We want an automatic machine that makes welted pocket openings in trousers and jackets, with or without a flap. Our customers still do this by hand, and the corners come out uneven. The operator lines up a panel of up to 1 kg, adds the piping strip and presses a pedal. The machine folds the strip, sews two parallel lockstitch seams 12 mm apart, slits the cloth between them, cuts the corners right into the seam ends without cutting a stitch, and trims all four threads. Pockets run from 20 to 200 mm long, in cloth stacks 0.4 to 2 mm thick. I want 3,000 stitches a minute at a 2.5 mm stitch. She needs to see where the panel goes, and it mustn't slide while she lines it up.

It gets moved around the sewing room, so it has to roll through a door 800 mm wide and 2 m high, take no more than 1.7 m of length and weigh under 220 kg. Some operators sit and some stand: give me at least 200 mm of height setting, starting at 900 mm or lower. Customers have 220 V single phase, 700 W for this machine, and air at 6 bar. They stock needles of system 2134-85, so use those. Bobbins get changed all day long, so that has to be quick. One stop button must take away both motor power and air.

We'll build 60 a year. We're a small sewing-equipment builder with a general machine shop. That number won't carry hard tooling, and two fitters put each machine together.

**Design reasoning**

**1. What the brief asks of the axes**

The cloth has to travel 2.5 mm × 50 stitches/s = 125 mm/s while sewing. It also visits three places: clear of the needles for loading, under the needles, and over the corner knives. The load cases are the clamp's grip, its couple on the guides, and the machine rolling on an uneven floor.

**2. Move the cloth, not the head**

The sewing head weighs about 36 kg and the moving clamp about 9 kg (both estimates). Moving the head would need four times the force, and its hooks would have to travel too. So the head stands still and a carriage draws the cloth along x.

Travel between buffers is 552 mm. At 410 mm the clamp feet start 15 mm in front of the needles, for loading. A 200 mm seam runs from 325 to 125 mm. At 0 the pocket lies over the corner knives.

A NEMA 34 stepper drives a 5M belt on a 20-tooth pulley, 100 mm a turn. The rated 140 N needs 140 × 0.0159 = 2.2 N m, half the motor's 4.5 N m holding torque. With the clamp up, that accelerates 9 kg at about 16 m/s². With it down, the feet press the cloth on the table with 268 N; at a friction of 0.25 that takes 67 N and leaves about 7 m/s² with a 1 kg panel.

**3. A clamp that holds 2 mm of cloth flat**

Two long levers press feet 285 mm long beside the pocket. A 32 mm cylinder pulls each tail up: 0.6 × π/4 × (32² − 12²) = 415 N. Over arms of 122 and 378 mm, that gives 134 N at each foot.
- A lever foot tilts as cloth gets thicker. At 2 mm its ends differ by 1.5 mm, which the 3 mm foam sole takes up.
- The arms are 12.7 mm 6061 plate. Just behind the foot the section is 17 mm high: 134 N × 180 mm / 612 mm³ = 39 MPa. The inner corner there has a radius of 2 mm, all that the fold cylinder leaves room for, so its fatigue life needs a test. Along the foot the arm is only 11 mm high: 134 N × 110 mm / 256 mm³ = 58 MPa if the foot bolted to it took no share, so the test must cover that section too.
- Both feet push up on the carriage. One rod runs midway between them and takes nearly everything, so a ball bush sees 268 × 401/105 + 134 = 1,160 N. Friction under the feet, 182 mm below the belt, adds 67 × 182/105 = 116 N. The sum is about 1,270 N, against its 1,570 N rating. But that rating is for 50 km of travel: (1,570/1,270)³ × 50 = 94 km, or about 230,000 pockets at 410 mm each with the clamp down. The buyer must be asked how many pockets a year to expect; if that life is too short, the bushes must be larger or further apart.
- Rods of 20 mm would be lighter, but 30 mm rods are (30/20)⁴ = 5 times as stiff over the 801 mm span.

**4. Folding the strip and keeping it folded**

A folder comes down on the strip. Spring-steel blades on the feet slide 5 mm inward and pinch the strip on the folder's sole. A second sole, under a fixed nose, carries the fold on to the needles.

A folder on a pivot lies flat at only one cloth thickness. Its carrier therefore rocks by 0.3 mm in 26 mm. At 102 mm from the pivot that covers ±1.2 mm about 1.3 mm. The nose is set by hand in slots, ±1 mm. A turning plate on the far foot holds a flap.

**5. The twin-needle head**

A 550 W servo sits directly on the arm shaft: 1.75 N m × 314 rad/s = 550 W. A belt drive would add a pulley pair and gain nothing at this speed. A toothed belt turns the hook shaft 1:1, and bought bevel saddles double that for the two hooks.

Arm and bed are sand-cast iron. The arm is hollow and curved, with shaft and links inside. A weldment would need many plates and stress relief, while a pattern suits 60 a year. Bobbins come out through two lids in the table top. For deeper service the folding station swings 90° aside and the head tilts 30° on a lockable gas spring.

**6. The slit and the corners**

A knife driven from the arm shaft would cut with every stitch, but the slit must start and stop inside the seams. The centre knife has its own NEMA 17. It parks 20 mm above its lowest point and cuts by rocking through the bottom, with a 5 mm stroke.

Two V knives rise 50 mm from below, each with 188 N. Only one moves along x, over 180 mm, because the carriage always brings the last stitch over the fixed one. Moving both would cost a second axis.

**7. Loading, stand and supply**

Five lasers mark the panel's place. Suction through 260 holes of 2.7 mm is meant to hold it. The stand is welded square tube with inner legs bolted at 50 mm steps.

Only air goes to the carriage: ten tubes in an energy chain. Electric leads go to the frame, the head, the folding station and the moving corner knife. The stop button acts through a safety relay on two contactors in series and on the air dump valve.

**Making**
- Stand: S235 tube, sawn, drilled in jigs, welded, powder-coated.
- Head arm and bed: cast with 2° or more of draft and stock on the machined pads.
- Plates, levers and brackets: laser-cut aluminium or steel. Only fits and faces are milled or reamed.
- Carriage, clamp feet and blocks: milled 6061.
- Covers and cabinet: laser-cut and bent sheet, so no press tools.
- Knives: O1 tool steel, hardened and ground.
- Bought: motors, cylinders, valves, guide rods, bearings, belts, hook saddles, lasers, electrics other than the I/O board.

**Assembly**
1. Weld and coat the stand; fit inner legs and castors.
2. Bolt in the corner cutter and blower, then the table panels and slide plates.
3. Build the head on the bench, time the hooks, and pin it to its hinge.
4. Build the transport as one unit, bolt it down, and slide in the cabinet.
5. Hang the folding station; run tubes and cables; fit cover, display and thread stand.

The bench-built groups let the two fitters work side by side.

**Check against the brief**
- Pocket 20 to 200 mm: met, by the 180 mm knife travel.
- Seams 12 mm apart, needles 2134-85: met. Another spacing needs its own gauge parts.
- Cloth 0.4 to 2 mm: folder 0.1 to 2.5 mm, nose 0.3 to 2.3 mm. Met for both soles, but the nose needs setting by hand, and the blades' grip on the strip at both ends of the range is to be tested.
- 3,000 stitches a minute: to be tested. The needles are in the cloth for almost half a turn, so it moves about 1.1 mm against them. The throat plate's slots run that way, which gives them room.
- Corners without a cut stitch: met by the drawn sizes, with 0.9 mm to spare each way at the cutting edges, but only 0.3 mm between the blades' backs and the seams. The position errors of carriage, knives and cloth must still be added up against that, and the cut is to be tested on cloth. The two blades of a V are ground on opposite faces, so both edges lie on its inner side and end 7.2 × 0.707 = 5.1 mm from the centre line, with the seams at 6.0 mm. The blades' backs come to 5.7 mm, and the cuts stop 1.3 mm from the last stitches. Two like blades 8.5 mm wide would end at 6.0 and 6.7 mm, in the stitches.
- Slit between the seams: to be tested.
- Four threads trimmed: a catcher and knife above, a comb knife below; to be tested.
- With or without a flap: met for length. The plate's edge presses with 0.3 N m / 0.034 m = 9 N, and whether that grips a flap is to be tested. The plate that holds the flap is 202 mm long, but only 162 mm of it is welded to the shaft, which would hold a 200 mm flap only in part. The plate reaches 30 mm further at its bracket's end and 10 mm at the other, notched to swing past bracket and lug. A longer shaft would push its actuator into the fold finger.
- Lining up the panel: met for the marks, by the lasers; the suction's hold is to be tested.
- Panel of 1 kg: to be tested. Friction on the table and the panel's inertia hold it back with about 67 + 7 = 74 N. The foam soles grip it with 268 × 0.5 = 134 N, if cloth on foam has a friction of 0.5.
- Door: met. Width is 712 mm over stop bracket and handwheel, 733 mm with a castor's brake lever turned outward. Height is 1,740 mm with the table at 900 mm. At the highest setting it is 1,990 mm, only 10 mm under the lintel, so the table should be lowered first.
- Length: 1,536 mm, met.
- Mass: not shown yet. The estimate of about 200 kg is only 9% under the limit, so the parts' masses must be added up before release, and the machine is to be weighed.
- Height setting: 850 to 1,150 mm, met.
- 220 V single phase: met. 700 W: to be tested. Sewing motor, blower and supplies add up to 1,200 W on their plates, and how much of that is drawn at once has to be measured. The servo drive's power limit must then be set to keep the total within 700 W, and 3,000 stitches a minute tested at that limit.
- Air at 6 bar: met; all cylinder forces are worked at that pressure.
- Quick bobbin change: met, by the lids, with the clamp back over the corner knives; at the loading place its feet lie partly over them.
- Stop: met for the sewing motor, the steppers, the suction blower and the air. The blower is fed from behind the contactors, because ahead of them it would run on after a stop. A raised folder can sink once the air is gone, unless its plunger is set, so a one-way throttle on its cylinder lets it down slowly.

One more weak spot. The clamp closes with 134 N a foot and has no finger guard, so it needs a risk assessment. Safe closing is missed: the clamp must close at low pressure and get the full 6 bar only once a switch sees both feet down on the cloth; that pressure and the switch's place have to be worked out. The model below doesn't have this yet, and it can't be released before it does. At 220 kg a castor carries 55 kg on average on a level floor, but a rocking machine puts 110 kg on each of two, too much for castors rated at 75 kg. The weight needn't sit midway between those two, so all four are rated for 150 kg, about two thirds of the machine. They stand 108 mm high, and the inner legs are cut to 552 mm to suit, so the table still goes down to 850 mm.

design.py (build123d, millimetres) builds the pieces and their assembly, and ends with product, the parts list, where each made piece names the folder of its shop programs. Its other words: bodies: what moves as one, the first standing still; joins: how the copies of a body hold; joints: a tree, each at 0 in the pose drawn; flexible: thin and springy; stops: copies that meet at the end of a range; loops: pins that close a linkage; couples: gears, screws, belts and cables; cables: drawn only; order: each copy with the way it comes from, and how far; show: about six seconds of the product at work; comes_out: pulls right out; along: threaded on before the wire is fixed; beside: lies by the product; bends: pressed aside as the other moves; yearly: how many are made in a year; spec: the ratings, loads, sizes and flows of such a product; drives: what moves each axis; tools: tool points with their payload; unit: two parts of one bought reducer or screw. Part 1 of 7:

FILE: design.py
"""Automatic pocket welting machine: twin-needle head, clamp transport, folding station and corner cutter on a steel stand.

x runs along the seam toward the operator, y along the arm of the head, z up. Sizes are measured from the point
between the needles on the table top; TABLE lifts that point above the floor.
"""
import functools
import math
from bisect import bisect
from itertools import accumulate
from typing import NamedTuple

from build123d import *


X, Y, Z = Vector(1, 0, 0), Vector(0, 1, 0), Vector(0, 0, 1)
CUT, UPWARD = Mode.SUBTRACT, (Align.CENTER, Align.CENTER, Align.MIN)


def aim(point, way, across=None):
    """A frame at point whose z runs along way."""
    return Location(Plane(origin=point, z_dir=way, x_dir=across))


def polar(centre, radius, angle):
    return centre[0] + radius * math.cos(math.radians(angle)), centre[1] + radius * math.sin(math.radians(angle))


def square(pitch, z=0):
    return [(x, y, z) for x in (-pitch / 2, pitch / 2) for y in (-pitch / 2, pitch / 2)]


def meeting(p, a, q, b, side=1):
    """The point that lies a from p and b from q, right of the line from p to q, or with side -1 left of it."""
    d = math.dist(p, q)
    return polar(p, a, math.degrees(math.atan2(q[1] - p[1], q[0] - p[0]) - side * math.acos((a * a - b * b + d * d) / (2 * a * d))))


# ---- Stock thicknesses and threads
T1, T15, T2, T27, T3, T5, T6, T8, T10, T13, T16, T19 = 1.21, 1.52, 1.9, 2.66, 3.04, 4.76, 6.35, 7.94, 9.53, 12.7, 15.88, 19.05
PITCH = {3: 0.5, 4: 0.7, 5: 0.8, 6: 1, 8: 1.25, 10: 1.5, 12: 1.75}
CLEARANCE = {3: 3.4, 4: 4.5, 5: 5.5, 6: 6.6, 8: 9, 10: 11}
CAP_HEAD = {3: 5.5, 4: 7, 5: 8.5, 6: 10, 8: 13, 10: 16}
BUTTON_HEAD = {3: 5.7, 4: 7.6, 5: 9.5, 6: 10.5}
KEY = {3: 2.5, 4: 3, 5: 4, 6: 5, 8: 6, 10: 8}
NUT = {3: (5.5, 2.4), 5: (8, 4.7), 6: (10, 5.2), 8: (13, 6.8), 10: (16, 8.4)}  # across flats, height
TUBE_WALL = 1.5
RUN = 0.03  # a reamed pivot is this much over its ground pin
OVERSIZE = 0.04  # a plain bush is this much over its seat
LEAD = 0.4  # lead-in chamfer of seats
FLAT = 0.45  # depth of the flats for set screws

# ---- Table and slide plates
TABLE_H = 900  # set from 850 to 1150 by the holes in the inner legs
TABLE = Pos(0, 0, TABLE_H)
TABLE_T, TABLE_X, TABLE_Y, TABLE_SEAM = 12, (-915, 447), (-180, 480), 90
SLIDE_X0, SLIDE_Y = -415, (-114, 110)
THROAT_X, THROAT_Y, LID_Y, JOINT_GAP = 45, 11, 55, 0.3
LID_KEY, FINGER_HOLE, FINGER_HOLE_D, FINGER_ROOM = 6, (33, 38), 18, 6
SOLE_UNDER, SOLE_W = 1.3, 22  # the soles of folder and nose ride on garment and welt
KNIFE_SLOT_X, KNIFE_SLOT_W = (-332, -118), 15
SUCTION_X, SUCTION_Y, SUCTION_DEPTH = (100, 306), 70, 45
PERFORATION_D, PERFORATION_PITCH, PERFORATIONS = 2.7, 10, (20, 13)
ACCESS_HOLE, CABLE_HOLE, CABLE_HOLE_D = (-175, -145), (-300, 385), 60
SPIGOT_AT, SPIGOT_D, SPIGOT_L = (200, 0), 38.1, 35
GUIDE_BEND_X, GUIDE_Y = 357, (-50, 70)
GUIDE_OUTLINE = [(142, -71, 2), (142, -93, 2), (276, -93, 8), (GUIDE_BEND_X - 6, GUIDE_Y[0]), (GUIDE_BEND_X, GUIDE_Y[0]), (GUIDE_BEND_X, GUIDE_Y[1]),
                 (GUIDE_BEND_X - 6, GUIDE_Y[1]), (336, 96, 5), (312, 96, 3), (312, 62, 3), (320, 50, 5), (320, -42, 8), (272, -71, 8)]

# ---- Stand
RAIL, LEG, LEG_WALL, INNER_LEG = 38.1, 50.8, 2.8, 44.45
LEG_X, LEG_Y = (-828, 334), (-130, 445)
RAIL_Z, RAIL_UNDER = -TABLE_T - RAIL / 2, -TABLE_T - RAIL
LEG_END, INNER_LEG_L, CASTOR_H, CASTOR_WHEEL = -700, 552, 108, 80
LEG_BOLT_Z, LEG_STEP = (-620, -670), 50
STRETCHER_Z, CABINET_BEAM_Y = -480, (250, 390)
BEAM_TOP, BEAM_UNDER = STRETCHER_Z + LEG / 2, STRETCHER_Z - LEG / 2
STUB_X, MID_RAIL_Y = -185, 220
BEARER_X, BEARER_Y, HEAD_LOCK = 84, (-145, -52), (82.6, -41)
CORNERS = [Pos(x - LEG_X[0], y - LEG_Y[0]) for x in LEG_X for y in LEG_Y]
CASTOR_Z = CASTOR_H - TABLE_H

# ---- Sewing head. Rows: place along the loft, two sizes across, two sizes along x, fullness, parting
BED_X, BED_Y, BED_SLAB, BED_PAD, BED_FOOT = 89, (-65, 422), -14, -18, -47
BED_PADS_Y = ((-38, 96), (130, 170), (292, 388))  # machined pads under the bed
PILLAR_DOWELS, DOWEL_D, DOWEL_L = [(x, 343, -T27) for x in (-48, 48)], 6, 20
GUARD_W, GUARD_Y, GUARD_DEPTH, GUARD_HOLE = 116, (-54, 392), 45, (-40, 320)
HOOK_WELL, BELT_WELL = (21, 51), (26, 356, 398)
BED_PLATE_X, BED_PLATE_Y = TABLE_SEAM - JOINT_GAP, (BED_Y[0] - 4, SLIDE_Y[1])  # it overhangs, so that the foot of the bed swings clear of the table
FACE_Y, REAR_Y, WEB_Y, CHIN_Z = -36, 415, (38, 56), 87
SHAFT_Z, HOOK_SHAFT_Z, SHAFT_D = 180, -60, 12
SHAFT_FLAT, FLAT_L = SHAFT_D / 2 - FLAT, 10
ARM_ROWS = [(FACE_Y - 6, 82, 245, -38, 45, 4.5, 0), (0, 82, 245, -38, 45, 4.5, 0), (30, 82, 245, -38, 45, 4.5, 0), (52, 102, 243, -37, 43, 4, 0),
            (80, 130, 237, -35, 38, 3.5, 0), (130, 140, 230, -34, 36, 3.2, 0), (220, 138, 232, -37, 39, 3.2, 0), (290, 124, 239, -46, 48, 3.6, 0),
            (350, 120, 240, -48, 50, 4, 0), (REAR_Y + 6, 120, 240, -48, 50, 4, 0)]
PILLAR_ROWS = [(-9, 275, 412, -62, 62, 5, 0), (16, 275, 412, -62, 62, 5, 0), (40, 288, 408, -50, 52, 4, 0), (90, 296, 406, -42, 44, 4, 0), (165, 290, 404, -38, 40, 4, 0)]
HEAD_ROOM_ROWS = [(FACE_Y - 40, 100, 234, -29, 35, 6, 0), (0, 100, 234, -29, 35, 6, 0), (WEB_Y[0], 100, 234, -29, 35, 6, 0)]
ARM_ROOM_ROWS = [(WEB_Y[1], 148, 226, -26, 28, 3, 0), (130, 148, 222, -26, 28, 3, 0), (220, 146, 224, -29, 31, 3, 0), (290, 138, 230, -37, 39, 3.4, 0), (398, 134, 231, -39, 41, 3.6, 0)]
PILLAR_ROOM_ROWS = [(-45, 306, 394, -30, 30, 4, 0), (60, 306, 394, -30, 30, 4, 0), (170, 306, 394, -30, 30, 4, 0)]
BEARING_D, BEARING_W, BEARING_RING, WEB_CORE_D, REAR_BORE = 28, 8, 17, 22, 52
BEARING_SEAT, WEB_FACE_Y, WEB_FACE_D, SHIM_T = BEARING_D - 0.02, WEB_Y[0] + 2, 56, 1  # the web is faced where the crank sweeps
FLANGE_D, FLANGE_T, SERVO_SIDE, SERVO_L, SERVO_PITCH, SERVO_PILOT = 92, 12, 80, 66, 58, (50, 2)
SERVO_Y = REAR_Y + FLANGE_T
HANDWHEEL_Y, HANDWHEEL_D, HANDWHEEL_L = SERVO_Y + SERVO_L + 3, 76, 28
HEAD_BELT_Y, HOOK_BEARING_Y, HOOK_SHAFT_Y = 370, (90, 334), (-50, 382)
CRANK_R, CRANK_Y, CRANK_D, LINK_L = 15, (25.4, WEB_FACE_Y - SHIM_T), 52, 45
LINK_Y, TAKE_UP_Y, BIG_EYE_D, SMALL_EYE_D = 9.15, 17.25, 12, 8  # needle bearings HK0808 on the crank pin, wrapped bushes 6 x 8 in the eyes that only rock
STUD_PIN_D, STUD_PIN_Y = 6, (LINK_Y - 0.15, LINK_Y + T8)
OILER, OILER_SEAT_D = Pos(9, 10, 243.5), 11  # its wick hangs over the links
CRANK_PIN, NEEDLE_PIN, ROCKER_PIVOT = (0, SHAFT_Z + CRANK_R), (0, SHAFT_Z + CRANK_R - LINK_L), (-20, 208)
COUPLER_L, ROCKER_L, EYE_L, EYE_ANGLE = 28, 30, 45, 62
KNUCKLE = meeting(CRANK_PIN, COUPLER_L, ROCKER_PIVOT, ROCKER_L)
TAKE_UP_EYE = polar(KNUCKLE, EYE_L, math.degrees(math.atan2(KNUCKLE[1] - CRANK_PIN[1], KNUCKLE[0] - CRANK_PIN[0])) - EYE_ANGLE)
TAKE_UP_SLOT, TAKE_UP_SLOT_Y, TAKE_UP_SAW = ((62, 203), (62, 250)), (16.2, 26.2), 100
BAR_D, BAR_L, NEEDLE_BAR_Z, KNIFE_BAR_X, KNIFE_BAR_Z, BUSH_Z = 7.938, 219, 55, -18, 48, (CHIN_Z, 228)
BAR_FLAT, BAR_SOCKET, SOCKET_D, BAR_END_FLAT, BAR_SIDE_FLAT = BAR_D / 2 - FLAT, 7, 7.96, (1, 6), (85, 140)  # the flats, from a bar's lower end, clock its holder and its drive
GAUGE, NEEDLE_TIP, NEEDLE_L, NEEDLE_HOLDER_Z, THREAD_WAY_X = 12, 17, 42.5, 48, 3.8  # other gauges, 8 to 30, take their own holder, plates, feet, folder and corner blades
HOOK_D, HOOK_SHIFT = 34, 9  # the saddles slide on their shaft for those gauges
HOOK_Y = GAUGE / 2 + 0.6 + HOOK_D / 2  # the hook's point passes 0.1 from the needle
HOOK_TIME = 207  # the arm shaft's angle at which both points meet their needles, 2 above their lowest; set at the saddles' clamp hubs
CASE_FINGER, CASE_NOTCH = (4, 6, -14.4, -12.7), (3.5, 6.5, 8.7)  # a notch in the throat plate holds each bobbin case still, with room for the loop
FACE_T = T6
FACE_SEAM = [(-14, 244), (14, 222), (9, 212), (18, 177), (-20, 140), (11, CHIN_Z)]
FACE_FRONT = [(30, CHIN_Z, 8), (41, 108, 40), (45, 140, 80), (45, 190, 80), (41, 222, 40), (28, 244, 12)]
FACE_BACK = [(-24, CHIN_Z, 8), (-35, 108, 40), (-38, 140, 80), (-38, 190, 80), (-35, 222, 40), (-24, 244, 8)]
FACE_WINDOW = [(-27, 210, 3), (-19, 212, 3), (5, 198, 4), (5, 171, 4), (-20, 166, 4), (-29, 178, 4)]
FACE_PLUGS, PLUG_D = [(23, 224), (-7, 139)], 9
PAD_X, PAD_Y, PAD_Z = -42, (-8, 30), (118, 202)
TENSION_X, TENSIONS, THREAD_MONITORS = 48, [(-12, 144), (22, 144)], [(-12, 166), (-12, 188)]
THREAD_GUIDES, GUIDE_STEM = [(56, 46, 205), (56, 5, 120), (49, 12, 72)], 20
TAKE_UP_GUIDE = Pos(54, 5, 180) * Rot(-90, 0, 0)  # leads both threads to the take-up's lowest place, so that both strands give thread to the hooks
CAST_STOCK, END_STOCK, DRAFT = 2.5, 5, 2
KNIFE_MOTOR, KNIFE_CRANK, KNIFE_WEB_Y, YOKE_Y = (-72, 168), 10, 12, (-16.1, -10.1)
YOKE_Z, KNIFE_ROCK = KNIFE_MOTOR[1] + KNIFE_CRANK, (120, 240)  # parked at 0; it cuts by rocking through the bottom, a stroke of 5
YOKE_NOTCH = (-9.5, 148, 188)  # floor y, two z
KNIFE_TOP, KNIFE_HOME, SWITCH_EAR_X, SWITCH_EAR_Z = 45, (-62, -13), (-76, -50), 200 + T3  # a switch sees the yoke while the knife is parked
KNIFE_T, CATCHER_STROKE, CATCHER_LEAN = 0.91, 20, 30
CATCHER_WAY = Vector(math.sin(math.radians(CATCHER_LEAN)), 0, -math.cos(math.radians(CATCHER_LEAN)))
CATCHER = aim((-59, 0, 71), CATCHER_WAY, Y)
CATCHER_EDGE, CATCHER_KNIFE_Y, TONGUE_T = ((-9, 49), (9, 49)), -T6 / 2 - RUN - T3, 5.2
CATCHER_KNIFE = CATCHER * Pos(0, CATCHER_KNIFE_Y + T3 / 2) * Rot(0, 0, 180)
LEAF_T, LEAF_R, LEAF_W, LEAF_Y, LEAF_Z, LEAF_BENDS = 0.38, 1.6, 17, TONGUE_T - CATCHER_KNIFE_Y, (24, 37.5), (35, 65)  # holds the cut needle threads on the catcher
LEAF_PRELOAD = 2  # both leaves are bent so many degrees further than they sit
# The bobbin knife slides across under the throat plate, shears both threads on its slots and draws their ends onto a leaf
THREAD_SLOT_X, BOBBIN_STROKE, BOBBIN_RECESS = -19, 4, 1
BOBBIN_KNIFE_X, BOBBIN_KNIFE_Y, COMB_X, COMB_Y, COMB_SLOT = (-33, -23), 130, (-22, -16.5), 14, 3
BOBBIN_EDGES = [((y + COMB_SLOT / 2, -COMB_X[1] - 1), (y + COMB_SLOT / 2, -COMB_X[0])) for y in (-GAUGE / 2, GAUGE / 2)]
BOBBIN_LEAF_T, BOBBIN_LEAF_X, BOBBIN_LEAF_Y, BOBBIN_LEAF_L, BOBBIN_LEAF_BEND, LEAF_SPACER_L = 0.46, (-44, -33), 13, 15, 4, 2
BOBBIN_LEAF_Z, DOG_Y, DOG_TOP = -T27 - LEAF_SPACER_L - BOBBIN_LEAF_T, (114, BOBBIN_KNIFE_Y), -T27 - RUN - KNIFE_T
TRIMMER_X, TRIMMER_Z = sum(BOBBIN_KNIFE_X) / 2, BED_PAD - 10
TRIMMER_CYLINDER = aim((TRIMMER_X, 166, TRIMMER_Z), -Y, -Z)
BED_RECESSES = [(BOBBIN_KNIFE_X[0] - 0.1, -15, -COMB_Y - BOBBIN_STROKE - 4, COMB_Y + 4, BOBBIN_RECESS), (BOBBIN_KNIFE_X[0] - 0.1, BOBBIN_KNIFE_X[1] + 0.1, 0, DOG_Y[0], BOBBIN_RECESS),
                (BOBBIN_LEAF_X[0] - 0.5, -15, -BOBBIN_LEAF_Y - 0.5, BOBBIN_LEAF_Y + 0.5, LEAF_SPACER_L + BOBBIN_LEAF_T)]  # two x, two y, depth
DOG_WINDOW = (TRIMMER_X - 7, TRIMMER_X + 7, DOG_Y[0] - BOBBIN_STROKE - 2, DOG_Y[1] + 2)
BOBBIN_KNIFE = aim((0, 0, DOG_TOP + KNIFE_T / 2), -X, Y)
PHOTOCELL, PHOTOCELL_GAP = aim((80, T2 / 2 + 4, 50), Y, -X), 4  # looks down on the far fold blade, where a flap lies, from above the flap clamp's swing
KNIFE_WEB = [(PAD_X - 2 * T3, 200), (-96, 200, 6), (-96, 120, 10), (-82, 54, 5), (-72, 42, 4), (-32, 64, 4), (-42, 84, 6), (-54, 104, 4), (-54, 120), (PAD_X - 2 * T3, 120)]
NOSE_X = (-4, 87)
NOSE_OUTLINE = [(14, 83, 2), (14, 68, 2), (36, 68, 3), (50, 55, 3), (76, 55, 2), (76, 24, 2), (14, 5), (14, SOLE_UNDER + T1), (NOSE_X[1], SOLE_UNDER + T1), (NOSE_X[1], 67, 3), (56, 67, 3), (42, 83, 3)]

# ---- The head's tilt for service
TILT_AT, STRAP_X, HINGE_BAR_Y = (434, T19 / 2), 76, (424, 454)
SPRING_Y, SPRING_LUG_L, SPRING_X, SPRING_OUT = CABINET_BEAM_Y[0], 44.5, -72.7, 425
SPRING_TOP, SPRING_FOOT = (SPRING_Y, BED_FOOT - SPRING_LUG_L), (SPRING_Y, BEAM_TOP + SPRING_LUG_L)
SPRING_L = math.dist(SPRING_TOP, SPRING_FOOT)
SPRING_OUT_AT = meeting(SPRING_FOOT, SPRING_OUT, TILT_AT, math.dist(TILT_AT, SPRING_TOP), -1)
HEAD_TILT = (Vector(SPRING_TOP) - Vector(TILT_AT)).get_angle(Vector(SPRING_OUT_AT) - Vector(TILT_AT))  # 30 degrees, where the gas spring is fully out
SPRING_LUGS = [aim((SPRING_X - 5.1 - T10 / 2, SPRING_Y, BED_FOOT), -Z, X), aim((SPRING_X - 10.1 - T10 / 2, SPRING_Y, BEAM_TOP), Z, X)]
GAS_SPRING = aim((SPRING_X, *SPRING_TOP), -Z, -Y)

# ---- Transport
COVER_X, COVER_Y, COVER_Z, COVER_T, COVER_BEND = (-1010, -122), (-110, 380), (135, 227), 5, 6
GRIP_X, GRIP_Y = (-183, -142), (-98, -83)
COVER_SLOTS, COVER_SLOT_W, SKIRT_NOTCH = [[(-700, y), (-700, y + 57)] for y in (-77, 66)], 5, (-225, -153, 141)
HEAD_PLATE_X, FAR_PLATE_X = (COVER_X[1] - T16, COVER_X[1]), (-955, -955 + T16)
PLATE_Y, PLATE_Z, PLATE_LEG_Y, PLATE_STEP = (-104, 374), (126, COVER_Z[1] - COVER_T), (250, 360), 10
FOOT_Y, FOOT_BOLT_Y = (235, 375), (260, 350)
ROD_D, ROD_Y, ROD_Z, ROD_SEAT, TIE_AT, LEAD_HOLE = 30, (0, 147.5), 155, 5, (335, 195), (95, 196)
CARRIAGE_X, CARRIAGE_Y, CARRIAGE_Z, BOSS_X, BOSS_W = (-679, -569), (-73, 175), (128, 182), -738, 55  # two bosses set the ball bushes well apart
BALL_BUSH_D, BALL_BUSH_L, BUFFER_L, BUFFERS, CARRIAGE_HOME = 45, 64, 20, [(60, 160), (40, 187)], (-172, 125)
BELT_PITCH, BELT_W, BELT_BACK, BELT_LAND, BELT_TOOTH = 5, 15, 1.17, 0.57, 2  # HTD 5M
PULLEY_R = 20 * BELT_PITCH / (2 * math.pi)
BELT_Y, BELT_Z, BELT_SPAN, IDLER_REACH, CARRIER_REACH = 194, CARRIAGE_Z[1] - BELT_BACK - PULLEY_R, 700, 50, 68
IDLER_X = FAR_PLATE_X[1] + IDLER_REACH
MOTOR_X, MOTOR_FACE_Y = IDLER_X + BELT_SPAN, BELT_Y + 29
CARRIAGE_MOTOR = aim((MOTOR_X, MOTOR_FACE_Y, BELT_Z), -Y, X)
BELT_CARRIER = Pos(IDLER_X + 47 * BELT_PITCH, BELT_Y, CARRIAGE_Z[1]) * Rot(0, 180, 0)
DECK_X, DECK_Y, DECK_TONGUE = (-778, -657), (-80, 100), (-600, 52)
DECK_TOP, DISTRIBUTOR_X = CARRIAGE_Z[1] + T10, -700
CARRIAGE_TRAVEL = (FAR_PLATE_X[1] + BUFFER_L - DECK_X[0], HEAD_PLATE_X[0] - BUFFER_L - CARRIAGE_X[1])
# An energy chain takes the air to the carriage: it lies in a tray, and rolls up to an arm of the deck
CHAIN_Y, CHAIN_R, CHAIN_L, CHAIN_END_SIZE, CHAIN_ARM_X, CHAIN_TRAY_SIZE = 275, 48, 460, (30, 38, 19), (-724, -694), (48, 24)
CHAIN_ENDS = [Pos(-550, CHAIN_Y, DECK_TOP - 2 * CHAIN_R), Pos(sum(CHAIN_ARM_X) / 2, CHAIN_Y, DECK_TOP)]
CHAIN_TRAY_Z = DECK_TOP - 2 * CHAIN_R - T15

# ---- Clamp; the far half is drawn, the near half is its mirror image
PIVOT, CLAMP_LIFT, LIFT_X, LIFT_SPARE = (-630, 80), 3.7, -752, 2  # the spare stroke takes up the give of rods and arm
CLEVIS_TOP, LIFT_SLOT, LIFT_SLOT_W = 121 - LIFT_SPARE, [(LIFT_X + x, PIVOT[1]) for x in (-1.5, 1.5)], 8.2
ARM_Y, ARM_T = 48, T13
HUB_Y, HUB_D, HUB_SEAT, ARM_BUSH_D, ARM_BUSH_L = 1.35, 24, 20, 14, 12  # a long hub guides each arm, and a wave washer between the two presses them on the cheeks
ARM_MID, CHEEK_Y, CLEVIS_W = ARM_Y + ARM_T / 2, ARM_Y + ARM_T + 1, 26
FOLD_X, FOLD_Z, FOLD_STROKE, FOLD_IN = -432, 37, 10, 5
FOLD_Y = ARM_MID + 8
ARM_OUTLINE = [(-766, 70, 4), (-660, 62, 60), (-556, 62, 20), (-462, 4, 15), (-198, 4, 3), (-198, 15, 3), (-362, 15, 10), (-372, 21, 6), (FOLD_X, 21, 2), (FOLD_X, 53, 2),
               (-452, 53, 15), (-545, 98, 25), (-640, 100, 60), (-766, 90, 4)]
CHEEK_OUTLINE = [(-660, CARRIAGE_Z[0]), (-660, 60, 6), (-598, 60, 6), (-598, CARRIAGE_Z[0])]
CLAMP_FOOT_X, CLAMP_FOOT_IN, RIB_W, RIB_TOP = (-395, -110), 24, 6, 15
SOLE_Z, CLAMP_FOOT_Z = 0.1, (3.1, 7.1)  # the foam soles take up cloth of any thickness
FOLD_BLADE_T, FOLD_BLADE_X, COLLAR_X, COLLAR_Y = 0.76, (-392, -112), (-345, -122), 30.5
LIP_Y, LIP_Z, LIP_W, LIP_R, LIP_BEND = 12.5, SOLE_UNDER + T1 + 0.15, 4, 4 * FOLD_BLADE_T, 45  # a blade's lip springs onto the welt, and pinches it on the sole of folder and nose
FINGER_X, FINGER_PIN_Y, FINGER_Z, FINGER_SCREW_Y, SLIDE_PLATE_T = FOLD_X + 54.5, COLLAR_Y, 10, (8, 18.5), 5
FLAP_AXIS, FLAP_X, FLAP_REACH, FLAP_OPEN, FLAP_SWING, FLAP_SHAFT_D = (48, 33), (-296, -134), 34, 30, 75, 9.525
FLAP_BRACKET_X, FLAP_LUG_X, FLAP_SHAFT_X, FLAP_SHUT = -322, -130, (-308.5, -116), 70
FLAP_ENDS, FLAP_NOTCH = (-326, -124), 22  # beyond the shaft's weld the plate starts this far from the axis, and swings past bracket and lug
FLAP = aim((0, *FLAP_AXIS), X, Y) * Rot(0, 0, 180 - FLAP_OPEN)
LIFT_CYLINDERS = [aim((LIFT_X, y, CARRIAGE_Z[1]), -Z, -Y) for y in (ARM_MID, -ARM_MID)]
FOLD_CYLINDERS = [aim((FOLD_X, FOLD_Y, FOLD_Z), X, Z), aim((FOLD_X, -FOLD_Y, FOLD_Z), X, -Z)]
NEAR = Pos(0, -2 * ARM_MID)

# ---- Gooseneck and folding station
GOOSENECK_Y = (-52 - T13, -52)
GOOSENECK = [(COVER_X[1], 138), (-71, 140, 4), (-46, 132, 3), (-42, 138, 3), (-58, 162, 5), (2, 250, 8), (10, 266, 5), (39, 269, 20), (97, 271, 3), (97, 310, 3),
             (-14, 310, 8), (-26, 303, 10), (-78, 252, 60), (COVER_X[1], 218)]
KNOB_AT, KNOB_D, LAMP_AT, GOOSENECK_HOLES = (77, 283), 40, (100, 151), [(33.5, 303), (55, 303)]
HINGE_AT, HINGE_Z, SWING_T, STATION_SWING, STATION_SWITCH = (88, -35), (269, 288), 17.5, 90, (50, -45)
STOP_R, LATCH_R, LATCH_TRAVEL, LATCH_BUSH = 14, 52, 5, (8, 6)  # the latch's taper takes up its own play
THRUST_T, DISC_H = 1, 1.1  # a disc spring, 1.6 high when free, presses the swing arm on its block with 830 N
LATCH = Pos(*polar(HINGE_AT, LATCH_R, 185), HINGE_Z[1] + SWING_T)
ARC_Y = 18.7
FOLDER_PIVOT, FOLDER_LIFT, ARC_R, ARC_SLOT, ARC_HOLES = (72, 181), 47.5, 105, (10.5, 76), [(103.5, 254), (132, 254)]  # the cloth stops the folder, not the slot's end
HOUSING_X, HOUSING_H, HOUSING_Y, PIVOT_BEARING = (58.5, 108), 27, (ARC_Y + T8, ARC_Y + T8 + 32.5), (12, 14.9, 21, 5)  # two bearings 6801, drawn against each other
CATCH_R = 75  # a second plunger holds the folder up while the air is off
CATCH = aim((polar(FOLDER_PIVOT, CATCH_R, FOLDER_LIFT)[0], ARC_Y + 17.2, polar(FOLDER_PIVOT, CATCH_R, FOLDER_LIFT)[1]), Y)
ARC_OUTLINE = [(60, 168, 6), (188, 172, 8), (188, 215, 90), (170, 270, 90), (137, 301, 15), (104, 301, 3), (104, 324, 3), (70, 324, 3), (66, 332, 3), (44, 332, 6),
               (38, 321, 3), (38, 280, 8), (60, 256, 8)]
GUIDE_PIN, LIFT_PIN, TRUNNION_AT, FOLDER_ROD_Y = polar(FOLDER_PIVOT, ARC_R, 12), (130, 200), (58, 318), 2.55
FOLDER_ROD_WAY = Vector(LIFT_PIN[0] - TRUNNION_AT[0], 0, LIFT_PIN[1] - TRUNNION_AT[1]).normalized()
TRUNNION_PIN_L = 8.6
TRUNNION = aim((TRUNNION_AT[0], FOLDER_ROD_Y, TRUNNION_AT[1]), FOLDER_ROD_WAY, Y)
FOLDER_ROD_L, FOLDER_ROD_OUT, ROD_END_L = math.dist(LIFT_PIN, TRUNNION_AT), 48, 30
ROD_THREAD_END, EXTENSION_D = 38 + FOLDER_ROD_OUT - T16 / 2, 9.525
EXTENSION_START = ROD_THREAD_END - 12  # a thin nut locks the extension on the cylinder's rod
CARRIER_Y = T2 / 2
BAR_Y = CARRIER_Y + T8
PIVOT_SPACER_L, PIVOT_SLEEVE_L = HOUSING_Y[0] - BAR_Y - T10, HOUSING_Y[1] - HOUSING_Y[0] - 2 * PIVOT_BEARING[3]
PIVOT_L = round(HOUSING_Y[1] - HOUSING_Y[0] + 2 * PIVOT_SPACER_L - 0.04, 1)
BAR_OUTLINE = [(60, 168, 10), (160, 166, 3), (160, 140, 12), (188, 140, 12), (186, 192, 5), (186, 213, 9), (164, 213, 9), (164, 193, 3), (140, 193, 2), (138, 208, 6),
               (122, 208, 6), (120, 193, 2), (60, 194, 10)]
CARRIER_OUTLINE = [(110, 52, 2), (124, 52, 2), (124, 78, 2), (247, 78, 2), (247, 62, 2), (263, 62, 2), (263, 92, 4), (191, 92, 3), (191, 162, 8), (183, 168, 3),
                   (183, 187, 8), (165, 187, 8), (165, 168, 3), (156, 162, 8), (156, 92, 3), (110, 92, 5)]
BOSS_AT, BOSS_T, WAVE_GAP, TONGUE_Z, TONGUE_PLAY, FOLDER_X = (174, 152), 7, 0.7, 178, 0.6, (89, 301)
SOLE_ROCK = round(math.degrees(TONGUE_PLAY / 2 / (TONGUE_Z - BOSS_AT[1])), 2)  # the carrier rocks on its boss, so that the sole lies flat on 0.2 to 2.4 of cloth
FOLDER_OUTLINE = [(FOLDER_X[0], SOLE_UNDER + T1), (FOLDER_X[1], SOLE_UNDER + T1), (271, 61, 3), (263, 61), (263, 84, 2), (247, 84, 2), (247, 60), (126, 58), (126, 72, 2), (FOLDER_X[0], 68, 3)]
LASER_RAIL_D, LASER_RAIL_Y, LASER_RAIL_Z, LASER_RAIL_X, LASER_X = 12.7, 38, 331, (68, 305), (146, 221, 280)
CROSS_RAIL_AT, CROSS_RAIL_Y, CROSS_LASER_Y = (84, 314), (30, 125), (75, 108)  # carries the two side lasers
RAIL_BLOCK_X, RAIL_BLOCK_Y, RAIL_BLOCK_Z = (66, 104), (ARC_Y + T8, 49.5), (289, 346)
LASER_ROLL = 2 * math.degrees(math.atan2(LASER_RAIL_Y, LASER_RAIL_Z))  # from behind their rail three lasers look under the raised folder, onto the seam line
LASERS = [Pos(x, LASER_RAIL_Y, LASER_RAIL_Z) * Rot(-LASER_ROLL, 0, 180) for x in LASER_X] + [Pos(CROSS_RAIL_AT[0], y, CROSS_RAIL_AT[1]) * Rot(0, 0, 90) for y in CROSS_LASER_Y]

# ---- Corner cutter. A unit's origin is the point of its two blades, on the table top
KNIFE_POINT_X, POCKET_RANGE, KNIFE_LIFT = (-131, -319), 180, 50
KNIFE_UNITS = [Pos(KNIFE_POINT_X[0], 0), Pos(KNIFE_POINT_X[1], 0) * Rot(0, 0, 180)]
LOAD_AT, POCKET = 410, 150
SEAM_END = -KNIFE_POINT_X[0] - GAUGE / 2  # the carriage's place at the last stitch; at 0 that stitch lies over the fixed knife
CUTTER_ROD_D, CUTTER_ROD_Z, CUTTER_BUSH_D, CUTTER_BUSH_L = 16, (-270, -330), 28, 37
SLIDER_X, MINI_RAIL_H, MINI_RAIL_Z, MINI_BLOCK_Z = 16, 13, (-240, -135), -215
UNIT_X = (SLIDER_X + T6 + MINI_RAIL_H, SLIDER_X + T6 + MINI_RAIL_H + 38.1)
CUTTER_PLATE_X = ((-420, -420 + T16), (KNIFE_POINT_X[0] + UNIT_X[1], KNIFE_POINT_X[0] + UNIT_X[1] + T16))
STOP_COLLAR_W, CUTTER_HOME = 11, (12, -300)
UNIT_Z, UNIT_EAR_Z = (-362, -130), (-215, -195)
KNIFE_CYLINDER, LUG_Z = Pos(sum(UNIT_X) / 2, 42, UNIT_EAR_Z[0]), -178
HOLDER_Z, CORNER_BLADE_T, CORNER_TIP_Z = (-88, -64), 0.91, -25
CUTTER_BELT_Y, CUTTER_IDLER_X = CARRIER_REACH, CUTTER_PLATE_X[1][0] - IDLER_REACH
CUTTER_MOTOR_X, CUTTER_BELT_Z = CUTTER_IDLER_X - 350, UNIT_Z[0] - T3 - BELT_BACK - PULLEY_R
CUTTER_MOTOR = aim((CUTTER_MOTOR_X, CUTTER_BELT_Y + 21, CUTTER_BELT_Z), -Y, X)
CUTTER_CARRIER = Pos(CUTTER_IDLER_X - 53 * BELT_PITCH, CUTTER_BELT_Y, UNIT_Z[0] - T3) * Rot(0, 180, 0)
CENTRE_EDGE, CORNER_EDGE = ((-13.9, 14), (-6.1, 24)), ((0, CORNER_TIP_Z), (7.2, CORNER_TIP_Z - 16))
CUTTER_STOPS = [KNIFE_POINT_X[1] - UNIT_X[1] - STOP_COLLAR_W, KNIFE_POINT_X[1] - UNIT_X[0] + POCKET_RANGE]
IDLERS = [Pos(IDLER_X, BELT_Y, BELT_Z), Pos(CUTTER_IDLER_X, CUTTER_BELT_Y, CUTTER_BELT_Z) * Rot(0, 180, 0)]
BLADES = [Rot(0, 0, 45) * Pos(0, CORNER_BLADE_T / 2), Rot(0, 0, -45) * Pos(0, -CORNER_BLADE_T / 2)]

# ---- Display, tray and thread stand
DISPLAY, DISPLAY_SIZE = Pos(183, 240, 344) * Rot(0, 0, 55), (220, 45, 130)
SCREEN, KEYPAD = (-84, 36, -32, 32), (46, 90, -22, 42)
PANEL_Y = DISPLAY_SIZE[1] - T2 - 40
POST_IN_DISPLAY, POST_D, POST_TOP, DISPLAY_HOLE = (28, 81), 38.1, 370, (-22, 40)
POST_AT = tuple((DISPLAY * Pos(*POST_IN_DISPLAY)).position)[:2]
TRAY, TRAY_SIZE = Pos(353, 209, 24) * Rot(0, 0, 45), (192, 160, 56)
POLE_AT, POLE_D, POLE_Z, THREAD_GUIDE_Z = (-107, 360), 19.05, (150, 494), 800
SLEEVE_D, SLEEVE_WALL, SLEEVE_L, SPOOL_AT = 25.4, 3.1, 46, (-208, 350)
DISHES, DISH_D, DISH_Z = [(-180, 150), (-166, 300), (-152, 450)], 140, 352
DISH_PROFILE = [(0, 0), (36, 0), (62, 6), (DISH_D / 2, 11)]
COLLAR_H = 20
POLE_COLLARS = [Pos(*POLE_AT, z - COLLAR_H) for z in (DISH_Z - T6, THREAD_GUIDE_Z - T6)]
DISH_PLACES = [Pos(x, y, DISH_Z) for x, y in DISHES]

# ---- Cabinet and services
CABINET_X, CABINET_Y, CABINET_Z = (-620, -140), (215, 425), (BEAM_TOP, BEAM_TOP + 360)
CABINET_IN = CABINET_Y[0] + T15


def on_back_wall(x, z):
    return aim((x, CABINET_IN, z), Y, -X)


SUPPLY_48, SUPPLY_24, SERVO_DRIVE = on_back_wall(-485, -175), on_back_wall(-305, -170), on_back_wall(-415, -345)
CONTACTORS, SAFETY_RELAY, SAFETY_RELAY_SIZE = [on_back_wall(x, -168) for x in (-215, -167)], on_back_wall(-165, -300), (22.5, 99, 115)
VENT_Z, FILTER_SIZE = (CABINET_Z[0] + 60, CABINET_Z[1] - 60), (330, 60, 5)
STEPPER_DRIVERS = [on_back_wall(x, -330) for x in (-575, -530, -485)]
SUPPLY_48_SIZE, SUPPLY_24_SIZE, SERVO_DRIVE_SIZE, DRIVER_SIZE, CONTACTOR_SIZE, TERMINALS_SIZE = (215, 115, 30), (130, 98, 30), (55, 160, 130), (34, 118, 76), (45, 78, 80), (140, 45, 60)
TERMINALS, BOARD_AT = on_back_wall(-270, -405), on_back_wall(-270, -300)
BOARD_SIZE, BOARD_T, BOARD_R, BOARD_HOLES, BOARD_LIFT = (160, 100), 1.6, 2, [(x, y) for x in (-75, 0, 75) for y in (-45, 45)], 10
BOARD_PLUGS = {**{name: (x, 38) for name, x in (("power", -64), ("relays", -47), ("valves", -20), ("stop", 14), ("pedal", 30), ("terminal", 44), ("station", 60))},
               **{name: (x, -38) for name, x in (("sewing", -62), ("carriage", -46), ("knife", -31), ("cutter", -16), ("carriage home", 12), ("cutter home", 24), ("station switch", 36), ("photocell", 48), ("thread", 62))},
               "bobbins": (72, -20), "knife home": (72, -3), "knives": (72, 14), "lamp": (72, 28)}
VALVES, REGULATOR = aim((CABINET_X[0], 320, -170), -X, -Y), aim((CABINET_X[0], 320, -330), -X, -Y)
MAIN_SWITCH, MAINS_GLAND = aim((CABINET_X[1], 385, -170), X, Y), aim((CABINET_X[1], 350, -410), X, Y)
CABLE_WAYS = {60: [aim((CABLE_HOLE[0], CABLE_HOLE[1] - 25, CABINET_Z[1]), Z), aim((*CABLE_HOLE, 0), Z)],
              40: [aim((x, 330, CABINET_Z[0]), -Z) for x in (-450, -250)],  # by the size of the hole
              20: [aim((CABINET_X[0], 380, -245), -X), aim((*POST_AT, T6), Z), aim((*GUARD_HOLE, BED_FOOT - GUARD_DEPTH), -Z), aim((HEAD_PLATE_X[1], *LEAD_HOLE), X),
                   DISPLAY * aim((DISPLAY_HOLE[0], DISPLAY_SIZE[1], DISPLAY_HOLE[1]), Y)]}
MAINS_PLUG, AIR_PLUG = Pos(20, 520, -TABLE_H), Pos(-520, 520, -TABLE_H)
EARTH_T = 0.8  # ring terminals, on spots that the powder leaves bare: cabinet, door and stand
EARTH_BOLTS, EARTH_SCREW = [aim((CABINET_X[1], 285, -425), X, Z), aim((-200, CABINET_Y[1] + T15, -330), Y, -Z)], aim((-215, CABINET_BEAM_Y[0] - LEG / 2, STRETCHER_Z), -Y, -Z)
STOP_AT, STOP_BOX_SIZE = (490, -120, -40 + T6), (106, 68, 50)  # in front of the table's corner, where the operator's palm finds it
STOP_BOX, BLOWER, PEDAL = Pos(*STOP_AT) * Rot(0, 0, 90), Pos(150, sum(CABINET_BEAM_Y) / 2, BEAM_TOP), Pos(480, 100, -TABLE_H) * Rot(0, 0, 90)


# ---- Screws. Each set stands here once: the pieces take their holes from it, the assembly its copies. Those in the head and in moving links are set with thread lock
class Screws(NamedTuple):
    size: str
    grip: float  # from under the head to where the thread takes, or to the nut
    way: Vector
    heads: list
    frames: list = [Location()]
    mirrored: bool = False  # on the near side too
    nut: bool = False
    inside: float = 0  # its head lies in a tube, and comes through a hole in the far wall

    @property
    def m(self):
        return int(self.size.split(" M")[1].split("x")[0])

    @property
    def length(self):
        return int(self.size.split("x")[1])

    @property
    def own(self):
        return [aim(head, -self.way) for head in self.heads]

    @property
    def places(self):
        near = [aim((x, -y, z), Vector(-self.way.X, self.way.Y, -self.way.Z)) for x, y, z in self.heads] if self.mirrored else []
        return [frame * place for frame in self.frames for place in self.own] + near


def on_wall(*points):
    """Screws from outside the cabinet into a unit."""
    return dict(grip=T15, way=Z, heads=[(x, y, -T15) for x, y in points])


MID_X = [sum(HEAD_PLATE_X) / 2, sum(FAR_PLATE_X) / 2]
PULLEYS = {  # hub's end on z = 0
    "head": [aim((0, HEAD_BELT_Y - 18, z), Y, X) for z in (SHAFT_Z, HOOK_SHAFT_Z)],
    "carriage": [aim((MOTOR_X, BELT_Y + 18, BELT_Z), -Y, X)],
    "cutter": [aim((CUTTER_MOTOR_X, CUTTER_BELT_Y + 18, CUTTER_BELT_Z), -Y, X)]}
HOOK_BOXES = [Pos(0, y) for y in (HOOK_Y, -HOOK_Y)]
HOOKS = [box * Rot(0, 0, needle - 2 * HOOK_TIME) for box, needle in zip(HOOK_BOXES, (270, 90))]
HOOK_BEARINGS = [Pos(0, HOOK_BEARING_Y[0]) * Rot(0, 0, 180), Pos(0, HOOK_BEARING_Y[1])]
KNIFE_STEPPER = aim((KNIFE_MOTOR[0], KNIFE_WEB_Y + T3, KNIFE_MOTOR[1]), -Y, X)
LAMP = aim((LAMP_AT[0], GOOSENECK_Y[0] - T6, LAMP_AT[1]), -Y, X) * Rot(0, 0, 10)
CATCHER_CYLINDER, FOLDER_CYLINDER = CATCHER * Rot(0, 0, 180), TRUNNION * Pos(0, 0, -T16 / 2)
KNIFE_CYLINDERS = [unit * KNIFE_CYLINDER for unit in KNIFE_UNITS]
FLAP_ACTUATOR = aim((FLAP_BRACKET_X, *FLAP_AXIS), X, Y)


class Barrel(NamedTuple):
    """An ISO 6432 cylinder; its origin is the shoulder of the nose."""
    bore: int
    stroke: int
    cap: tuple  # diameter, length
    nose: tuple  # thread, pitch, length
    rod: int
    tip: tuple  # where the rod's thread starts and ends, drawn in
    length: int

    @property
    def ports(self):
        return [(0, self.cap[0] / 2 - 1, z) for z in (-self.cap[1] / 2, self.cap[1] / 2 - self.length)]


class Compact(NamedTuple):
    """A short-stroke cylinder; its origin is the middle of its rear face."""
    bore: int
    side: float
    length: int
    pitch: float
    rod: tuple  # diameter, thread and length of its stud, how far it stands out when drawn in
    stroke: int = 10
    port_x: int = 0

    @property
    def ports(self):
        return [(self.port_x, -self.side / 2, z) for z in (7, self.length - 7)]


class Stepper(NamedTuple):
    side: float
    length: int
    pitch: float
    pilot: tuple
    shaft: tuple
    flange: int = 0  # with through holes
    hole: float = 0

    @property
    def flat(self):
        """From the shaft's axis to its flat."""
        return self.shaft[0] / 2 - (1 if self.shaft[0] > 10 else 0.5)


CATCHER_BARREL, FOLDER_BARREL = Barrel(10, CATCHER_STROKE, (15, 11), (12, 1.25, 12), 4, (16, 28), 62), Barrel(16, 50, (20, 12), (16, 1.5, 17), 6, (22, 38), 104)
KNIFE_BARREL, REED_Z = Barrel(20, KNIFE_LIFT, (27, 16), (22, 1.5, 20), 8, (24, 44), 114), -97
LIFT_BARREL, FOLD_BARREL = Compact(32, 47, 54, 32.5, (12, 8, 12, 7)), Compact(12, 27.5, 45, 16, (6, 0, 0, 4.5), port_x=6)
TRIMMER_BARREL = Compact(10, 20, 32, 14, (5, 4, 8, 4), BOBBIN_STROKE)
NEMA34, NEMA23, NEMA17 = Stepper(86, 80, 69.6, (73, 2), (14, 37), 9, 6.5), Stepper(56.4, 56, 47.14, (38.1, 1.6), (8, 21), 5, 5.1), Stepper(42.3, 62, 31, (22, 2), (5, 24))
ACTUATOR_PORTS = [(x, 14, -11) for x in (-6, 6)]
ELBOWS = [place * aim(port, way, outlet) for places, ports, way, outlet in (
    (LIFT_CYLINDERS[:1], LIFT_BARREL.ports, -Y, -X), (LIFT_CYLINDERS[1:], LIFT_BARREL.ports, -Y, X), (FOLD_CYLINDERS, FOLD_BARREL.ports, -Y, X), ([FLAP_ACTUATOR], ACTUATOR_PORTS, Y, -Z),
    ([TRIMMER_CYLINDER], TRIMMER_BARREL.ports, -Y, X), ([CATCHER_CYLINDER], CATCHER_BARREL.ports, Y, X), (KNIFE_CYLINDERS, KNIFE_BARREL.ports, Y, -Z),
    ([FOLDER_CYLINDER], FOLDER_BARREL.ports[::-1], Y, -X)) for place in places for port in ports]  # the last is throttled: it holds the folder up
SCREWS = {
    # stand and table
    "Leg bolt": Screws("ISO4762 M6x10", LEG_WALL, Y, [(LEG_X[0], LEG_Y[0] - LEG / 2, z) for z in LEG_BOLT_Z], CORNERS),
    "Table screw": Screws("ISO10642 M4x20", TABLE_T, -Z, [(x, y, 0) for x in (-592, -311, -80, 105) for y in LEG_Y] + [(x, y, 0) for x in LEG_X for y in (LEG_Y[0], 146, LEG_Y[1])]),
    "Slide plate screw": Screws("ISO10642 M3x10", T27, -Z, [(x, y, 0) for x in (-405, -250, -100, 100, 280, 437) for y in (-105, 101)] + [(78, -105, 0)]),
    "Bed plate screw": Screws("ISO10642 M3x8", T27, -Z, [(x, y, 0) for x in (-81, 81) for y in (-56, 101)]),
    "Throat plate screw": Screws("ISO10642 M3x10", T27, -Z, [(x, 0, 0) for x in (6 - THROAT_X, THROAT_X - 6)]),
    "Cloth guide screw": Screws("ISO7380 M3x10", T1 + T27, -Z, [(337, y, T1) for y in (8, 40)]),
    "Suction box screw": Screws("ISO4762 M4x10", T1, Z, [(x, y, -TABLE_T - T1) for x in (125, 281) for y in (-89, 89)]),
    # head
    "Rest screw": Screws("ISO4026 M6x16", 0, Z, [(x, -59, BED_FOOT - 16) for x in (-73, 73)]),  # sets the bed plate flush
    "Head lock": Screws("DIN653 M5x20", BED_FOOT - RAIL_UNDER + T6, Z, [(*HEAD_LOCK, RAIL_UNDER - T6)]),  # draws the bed down on its rests
    "Trimmer screw": Screws("ISO4762 M3x25", TRIMMER_BARREL.side, -X, [(TRIMMER_BARREL.side / 2, s * TRIMMER_BARREL.pitch / 2, TRIMMER_BARREL.length / 2) for s in (1, -1)], [TRIMMER_CYLINDER]),
    "Bobbin knife screw": Screws("ISO7380 M3x6", KNIFE_T, -Z, [(TRIMMER_X, y, DOG_TOP + KNIFE_T) for y in (DOG_Y[0] + 4, DOG_Y[1] - 4)]),
    "Hinge bar screw": Screws("ISO4762 M5x40", T19 + TABLE_T, -Z, [(x, LEG_Y[1], T19) for x in (-55, 0, 55)]),
    "Hinge strap screw": Screws("ISO4762 M6x20", 9 + T27, -Z, [(s * (STRAP_X + 0.1 + T13 / 2), y, 9) for s in (1, -1) for y in (380, 408)]),
    "Spring lug screw": Screws("ISO4762 M5x16", 8, -Z, [(0, y, 8) for y in (-14, 14)], SPRING_LUGS),
    "Hook guard screw": Screws("ISO4762 M4x10", T1, Z, [(x, y, BED_FOOT - T1) for x in (-82.5, 82.5) for y in (-20, 350)]),
    "Pillar bolt": Screws("ISO4762 M8x30", -BED_PAD - T27, Z, [(x, y, BED_PAD) for x in (-45, 45) for y in (308, 378)]),
    "Hook box screw": Screws("ISO4762 M5x12", 6, Z, [(x, 0, BED_PAD - 6) for x in (-32, 32)], HOOK_BOXES),
    "Bearing block screw": Screws("ISO4762 M5x20", 14, Z, [(x, 8, BED_PAD - 14) for x in (-28, 28)], HOOK_BEARINGS),
    "Head pulley set screw": Screws("ISO4026 M5x6", -3, -Y, [(0, SHAFT_FLAT + 6, 4)], PULLEYS["head"]),
    "Servo screw": Screws("ISO4762 M5x90", SERVO_L + FLANGE_T, -Y, [(x, SERVO_Y + SERVO_L, SHAFT_Z + z) for x, z, _ in square(SERVO_PITCH)]),
    "Handwheel set screw": Screws("ISO4026 M6x8", -4, Z, [(0, HANDWHEEL_Y + 6, SHAFT_Z - SHAFT_FLAT - 8)]),
    "Crank set screw": Screws("ISO4026 M6x16", -6, Z, [(0, sum(CRANK_Y) / 2, SHAFT_Z - SHAFT_FLAT - 16)]),
    "Needle bar set screw": Screws("ISO4026 M5x5", -4, Y, [(0, -BAR_FLAT - 5, NEEDLE_PIN[1])]),
    "Needle holder screw": Screws("ISO4026 M4x4", -1, -X, [(BAR_FLAT + 4, 0, NEEDLE_BAR_Z + BAR_SOCKET / 2)]),
    "Needle set screw": Screws("ISO4026 M3x4", -1, -Y, [(0, GAUGE / 2 + 5, NEEDLE_HOLDER_Z + 5)], mirrored=True),
    "Yoke screw": Screws("ISO4762 M6x16", 0, Y, [(KNIFE_BAR_X, -BAR_FLAT - 16, YOKE_Z)]),
    "Knife holder screw": Screws("ISO4026 M4x6", -3, -X, [(KNIFE_BAR_X + BAR_FLAT + 6, 0, KNIFE_BAR_Z + BAR_SOCKET / 2)]),
    "Centre knife screw": Screws("ISO7380 M3x6", KNIFE_T, Y, [(-10, -KNIFE_T / 2, KNIFE_TOP - 5)]),
    "Knife bracket screw": Screws("ISO4762 M4x10", T3, X, [(PAD_X - T3, -1, z) for z in (128, 192)]),
    "Knife motor screw": Screws("ISO7380 M3x6", T3, -Z, square(NEMA17.pitch, T3), [KNIFE_STEPPER]),
    "Eccentric set screw": Screws("ISO4026 M3x6", -7, Z, [(KNIFE_MOTOR[0], -4, KNIFE_MOTOR[1] - NEMA17.flat - 6)]),
    "Catcher block screw": Screws("ISO7380 M4x10", T3, -X, [(KNIFE_WEB_Y + T3, y, 6) for y in (-13, 13)], [CATCHER]),
    "Catcher knife screw": Screws("ISO7380 M3x8", TONGUE_T, Y, [(0, CATCHER_KNIFE_Y - TONGUE_T, z) for z in (24, 32)], [CATCHER]),
    "Catcher leaf screw": Screws("ISO7380 M3x5", LEAF_T, -Y, [(x, LEAF_Y + LEAF_T, 30) for x in (-4.5, 4.5)], [CATCHER]),
    "Face screw": Screws("ISO10642 M4x12", FACE_T, Y, [(x, FACE_Y - FACE_T, z) for x, z in ((39.5, 165), (21, 94), (10, 239), (-33, 135), (-33, 200), (-14, 94))]),
    "Nose holder screw": Screws("ISO4762 M4x25", 19, Z, [(x, 12, CHIN_Z - 19) for x in (13, 23)]),
    "Nose screw": Screws("ISO7380 M3x6", T2, Y, [(x, -T2 / 2, 75) for x in (20, 30)]),
    "Photocell bolt": Screws("ISO4762 M3x20", 9 + PHOTOCELL_GAP + T2, -Z, [(0, y, 9) for y in (5, 13)], [PHOTOCELL], nut=True),
    # transport
    "Foot bolt": Screws("ISO4762 M8x25", T5 + TABLE_T, Z, [(x, y, -TABLE_T - T5) for x in (STUB_X, LEG_X[0]) for y in FOOT_BOLT_Y], inside=RAIL - T5),
    "End plate screw": Screws("ISO10642 M8x30", T13, Z, [(x, y, 0) for x in MID_X for y in (265, 305, 345)]),
    "Head rod screw": Screws("ISO4762 M8x25", T16 - ROD_SEAT, -X, [(HEAD_PLATE_X[1], y, z) for y, z in [(y, ROD_Z) for y in ROD_Y] + [TIE_AT]]),
    "Far rod screw": Screws("ISO4762 M8x25", T16 - ROD_SEAT, X, [(FAR_PLATE_X[0], y, z) for y, z in [(y, ROD_Z) for y in ROD_Y] + [TIE_AT]]),
    "Switch holder screw": Screws("ISO4762 M4x16", T6, Z, [(MID_X[0], CARRIAGE_HOME[1] + y, PLATE_Z[0] - T6) for y in (-9, 9)]),
    "Motor plate screw": Screws("ISO4762 M5x25", T16, -X, [(HEAD_PLATE_X[1], MOTOR_FACE_Y - T10 / 2, BELT_Z + z) for z in (-20, 20)]),
    "Carriage motor screw": Screws("ISO4762 M6x18", NEMA34.flange, Z, square(NEMA34.pitch, -NEMA34.flange), [CARRIAGE_MOTOR]),  # NEMA 34
    "Carriage pulley set screw": Screws("ISO4026 M4x5", -2, -Y, [(0, NEMA34.flat + 5, 4)], PULLEYS["carriage"]),

    "Idler plate screw": Screws("ISO4762 M5x25", T16, X, [(-IDLER_REACH - T16, 12 + T10 / 2, z) for z in (-12, 12)], IDLERS),
    "Idler bolt": Screws("ISO4762 M8x45", 24 + T10, Y, [(0, -12, 0)], IDLERS, nut=True),
    "Carrier screw": Screws("ISO4762 M5x12", T3, Z, [(x, y, -T3) for x in (-11, 11) for y in (-CARRIER_REACH, -25)], [BELT_CARRIER]),
    "Cutter carrier screw": Screws("ISO4762 M5x12", T3, -Z, [(x, -CARRIER_REACH, 0) for x in (-11, 11)], [CUTTER_CARRIER]),
    "Stop collar screw": Screws("ISO4026 M6x8", -2, Y, [(x + STOP_COLLAR_W / 2, -CUTTER_ROD_D / 2 - 8, CUTTER_ROD_Z[0]) for x in CUTTER_STOPS]),
    "Belt clamp screw": Screws("ISO4762 M3x12", T8, -Z, [(x, y, T8) for x in (-10, 10) for y in (-13, 13)], [BELT_CARRIER, CUTTER_CARRIER]),
    "Cheek screw": Screws("ISO4762 M5x65", CARRIAGE_Z[1] - CARRIAGE_Z[0], -Z, [(x, CHEEK_Y + T10 / 2, CARRIAGE_Z[1]) for x in (-645, -612)], mirrored=True),
    "Deck screw": Screws("ISO4762 M6x20", T10, -Z, [(x, y, DECK_TOP) for x in (-668, -612) for y in (-42, 42)]),
    "Lift cylinder screw": Screws("ISO4762 M6x20", T10, Z, square(LIFT_BARREL.pitch, -T10), LIFT_CYLINDERS),
    "Distributor screw": Screws("ISO4762 M4x25", 18, -Z, [(DISTRIBUTOR_X, y, DECK_TOP + 18) for y in (-34, 34)]),
    "Pivot screw": Screws("ISO4762 M6x16", 3, -Y, [(PIVOT[0], CHEEK_Y + T10 + 3, PIVOT[1])], mirrored=True),
    "Clamp foot screw": Screws("ISO7380 M4x20", ARM_T, -Y, [(x, ARM_Y + ARM_T, 10.5) for x in (-380, -290, -210)], mirrored=True),
    "Collar screw": Screws("ISO7380 M3x6", 2.2, -Z, [(x, COLLAR_Y, CLAMP_FOOT_Z[1] + 2.2) for x in COLLAR_X], mirrored=True),
    "Fold cylinder screw": Screws("ISO4762 M3x55", FOLD_BARREL.length, -X, [(FOLD_X + FOLD_BARREL.length, ARM_MID, FOLD_Z + z) for z in (-8, 8)], mirrored=True),
    "Finger screw": Screws("ISO4762 M3x12", T8, -X, [(FINGER_X + T8, FOLD_Y - y, FOLD_Z) for y in FINGER_SCREW_Y], mirrored=True),
    "Flap bracket screw": Screws("ISO4762 M4x16", 8, -Y, [(FLAP_BRACKET_X + T13 / 2, ARM_Y + ARM_T + 8, 10)]),
    "Flap actuator screw": Screws("ISO4762 M3x18", T13, -X, [(FLAP_BRACKET_X + T13, FLAP_AXIS[0] + y, FLAP_AXIS[1]) for y in (-11, 11)]),
    "Flap lug screw": Screws("ISO4762 M4x12", 8, -Y, [(FLAP_LUG_X + T13 / 2, ARM_Y + 8, 10)]),
    "Flap set screw": Screws("ISO4026 M3x4", -1, X, [(-5.5, 0, FLAP_SHAFT_X[0] + 5)], [FLAP]),
    "Cover screw": Screws("DIN653 M6x16", COVER_T, -Z, [(x, y, COVER_Z[1]) for x in MID_X for y in (-12, 285)]),
    "Head tray screw": Screws("ISO7380 M4x10", T15, X, [(HEAD_PLATE_X[0] - T15, CHAIN_Y + y, CHAIN_TRAY_Z + 16) for y in (-10, 10)]),
    "Far tray screw": Screws("ISO7380 M4x10", T15, -X, [(FAR_PLATE_X[1] + T15, CHAIN_Y + y, CHAIN_TRAY_Z + 16) for y in (-10, 10)]),
    "Chain end bolt": Screws("ISO4762 M3x25", CHAIN_END_SIZE[2] + T15, -Z, [(0, y, CHAIN_END_SIZE[2]) for y in (-14, 14)], CHAIN_ENDS[:1], nut=True),
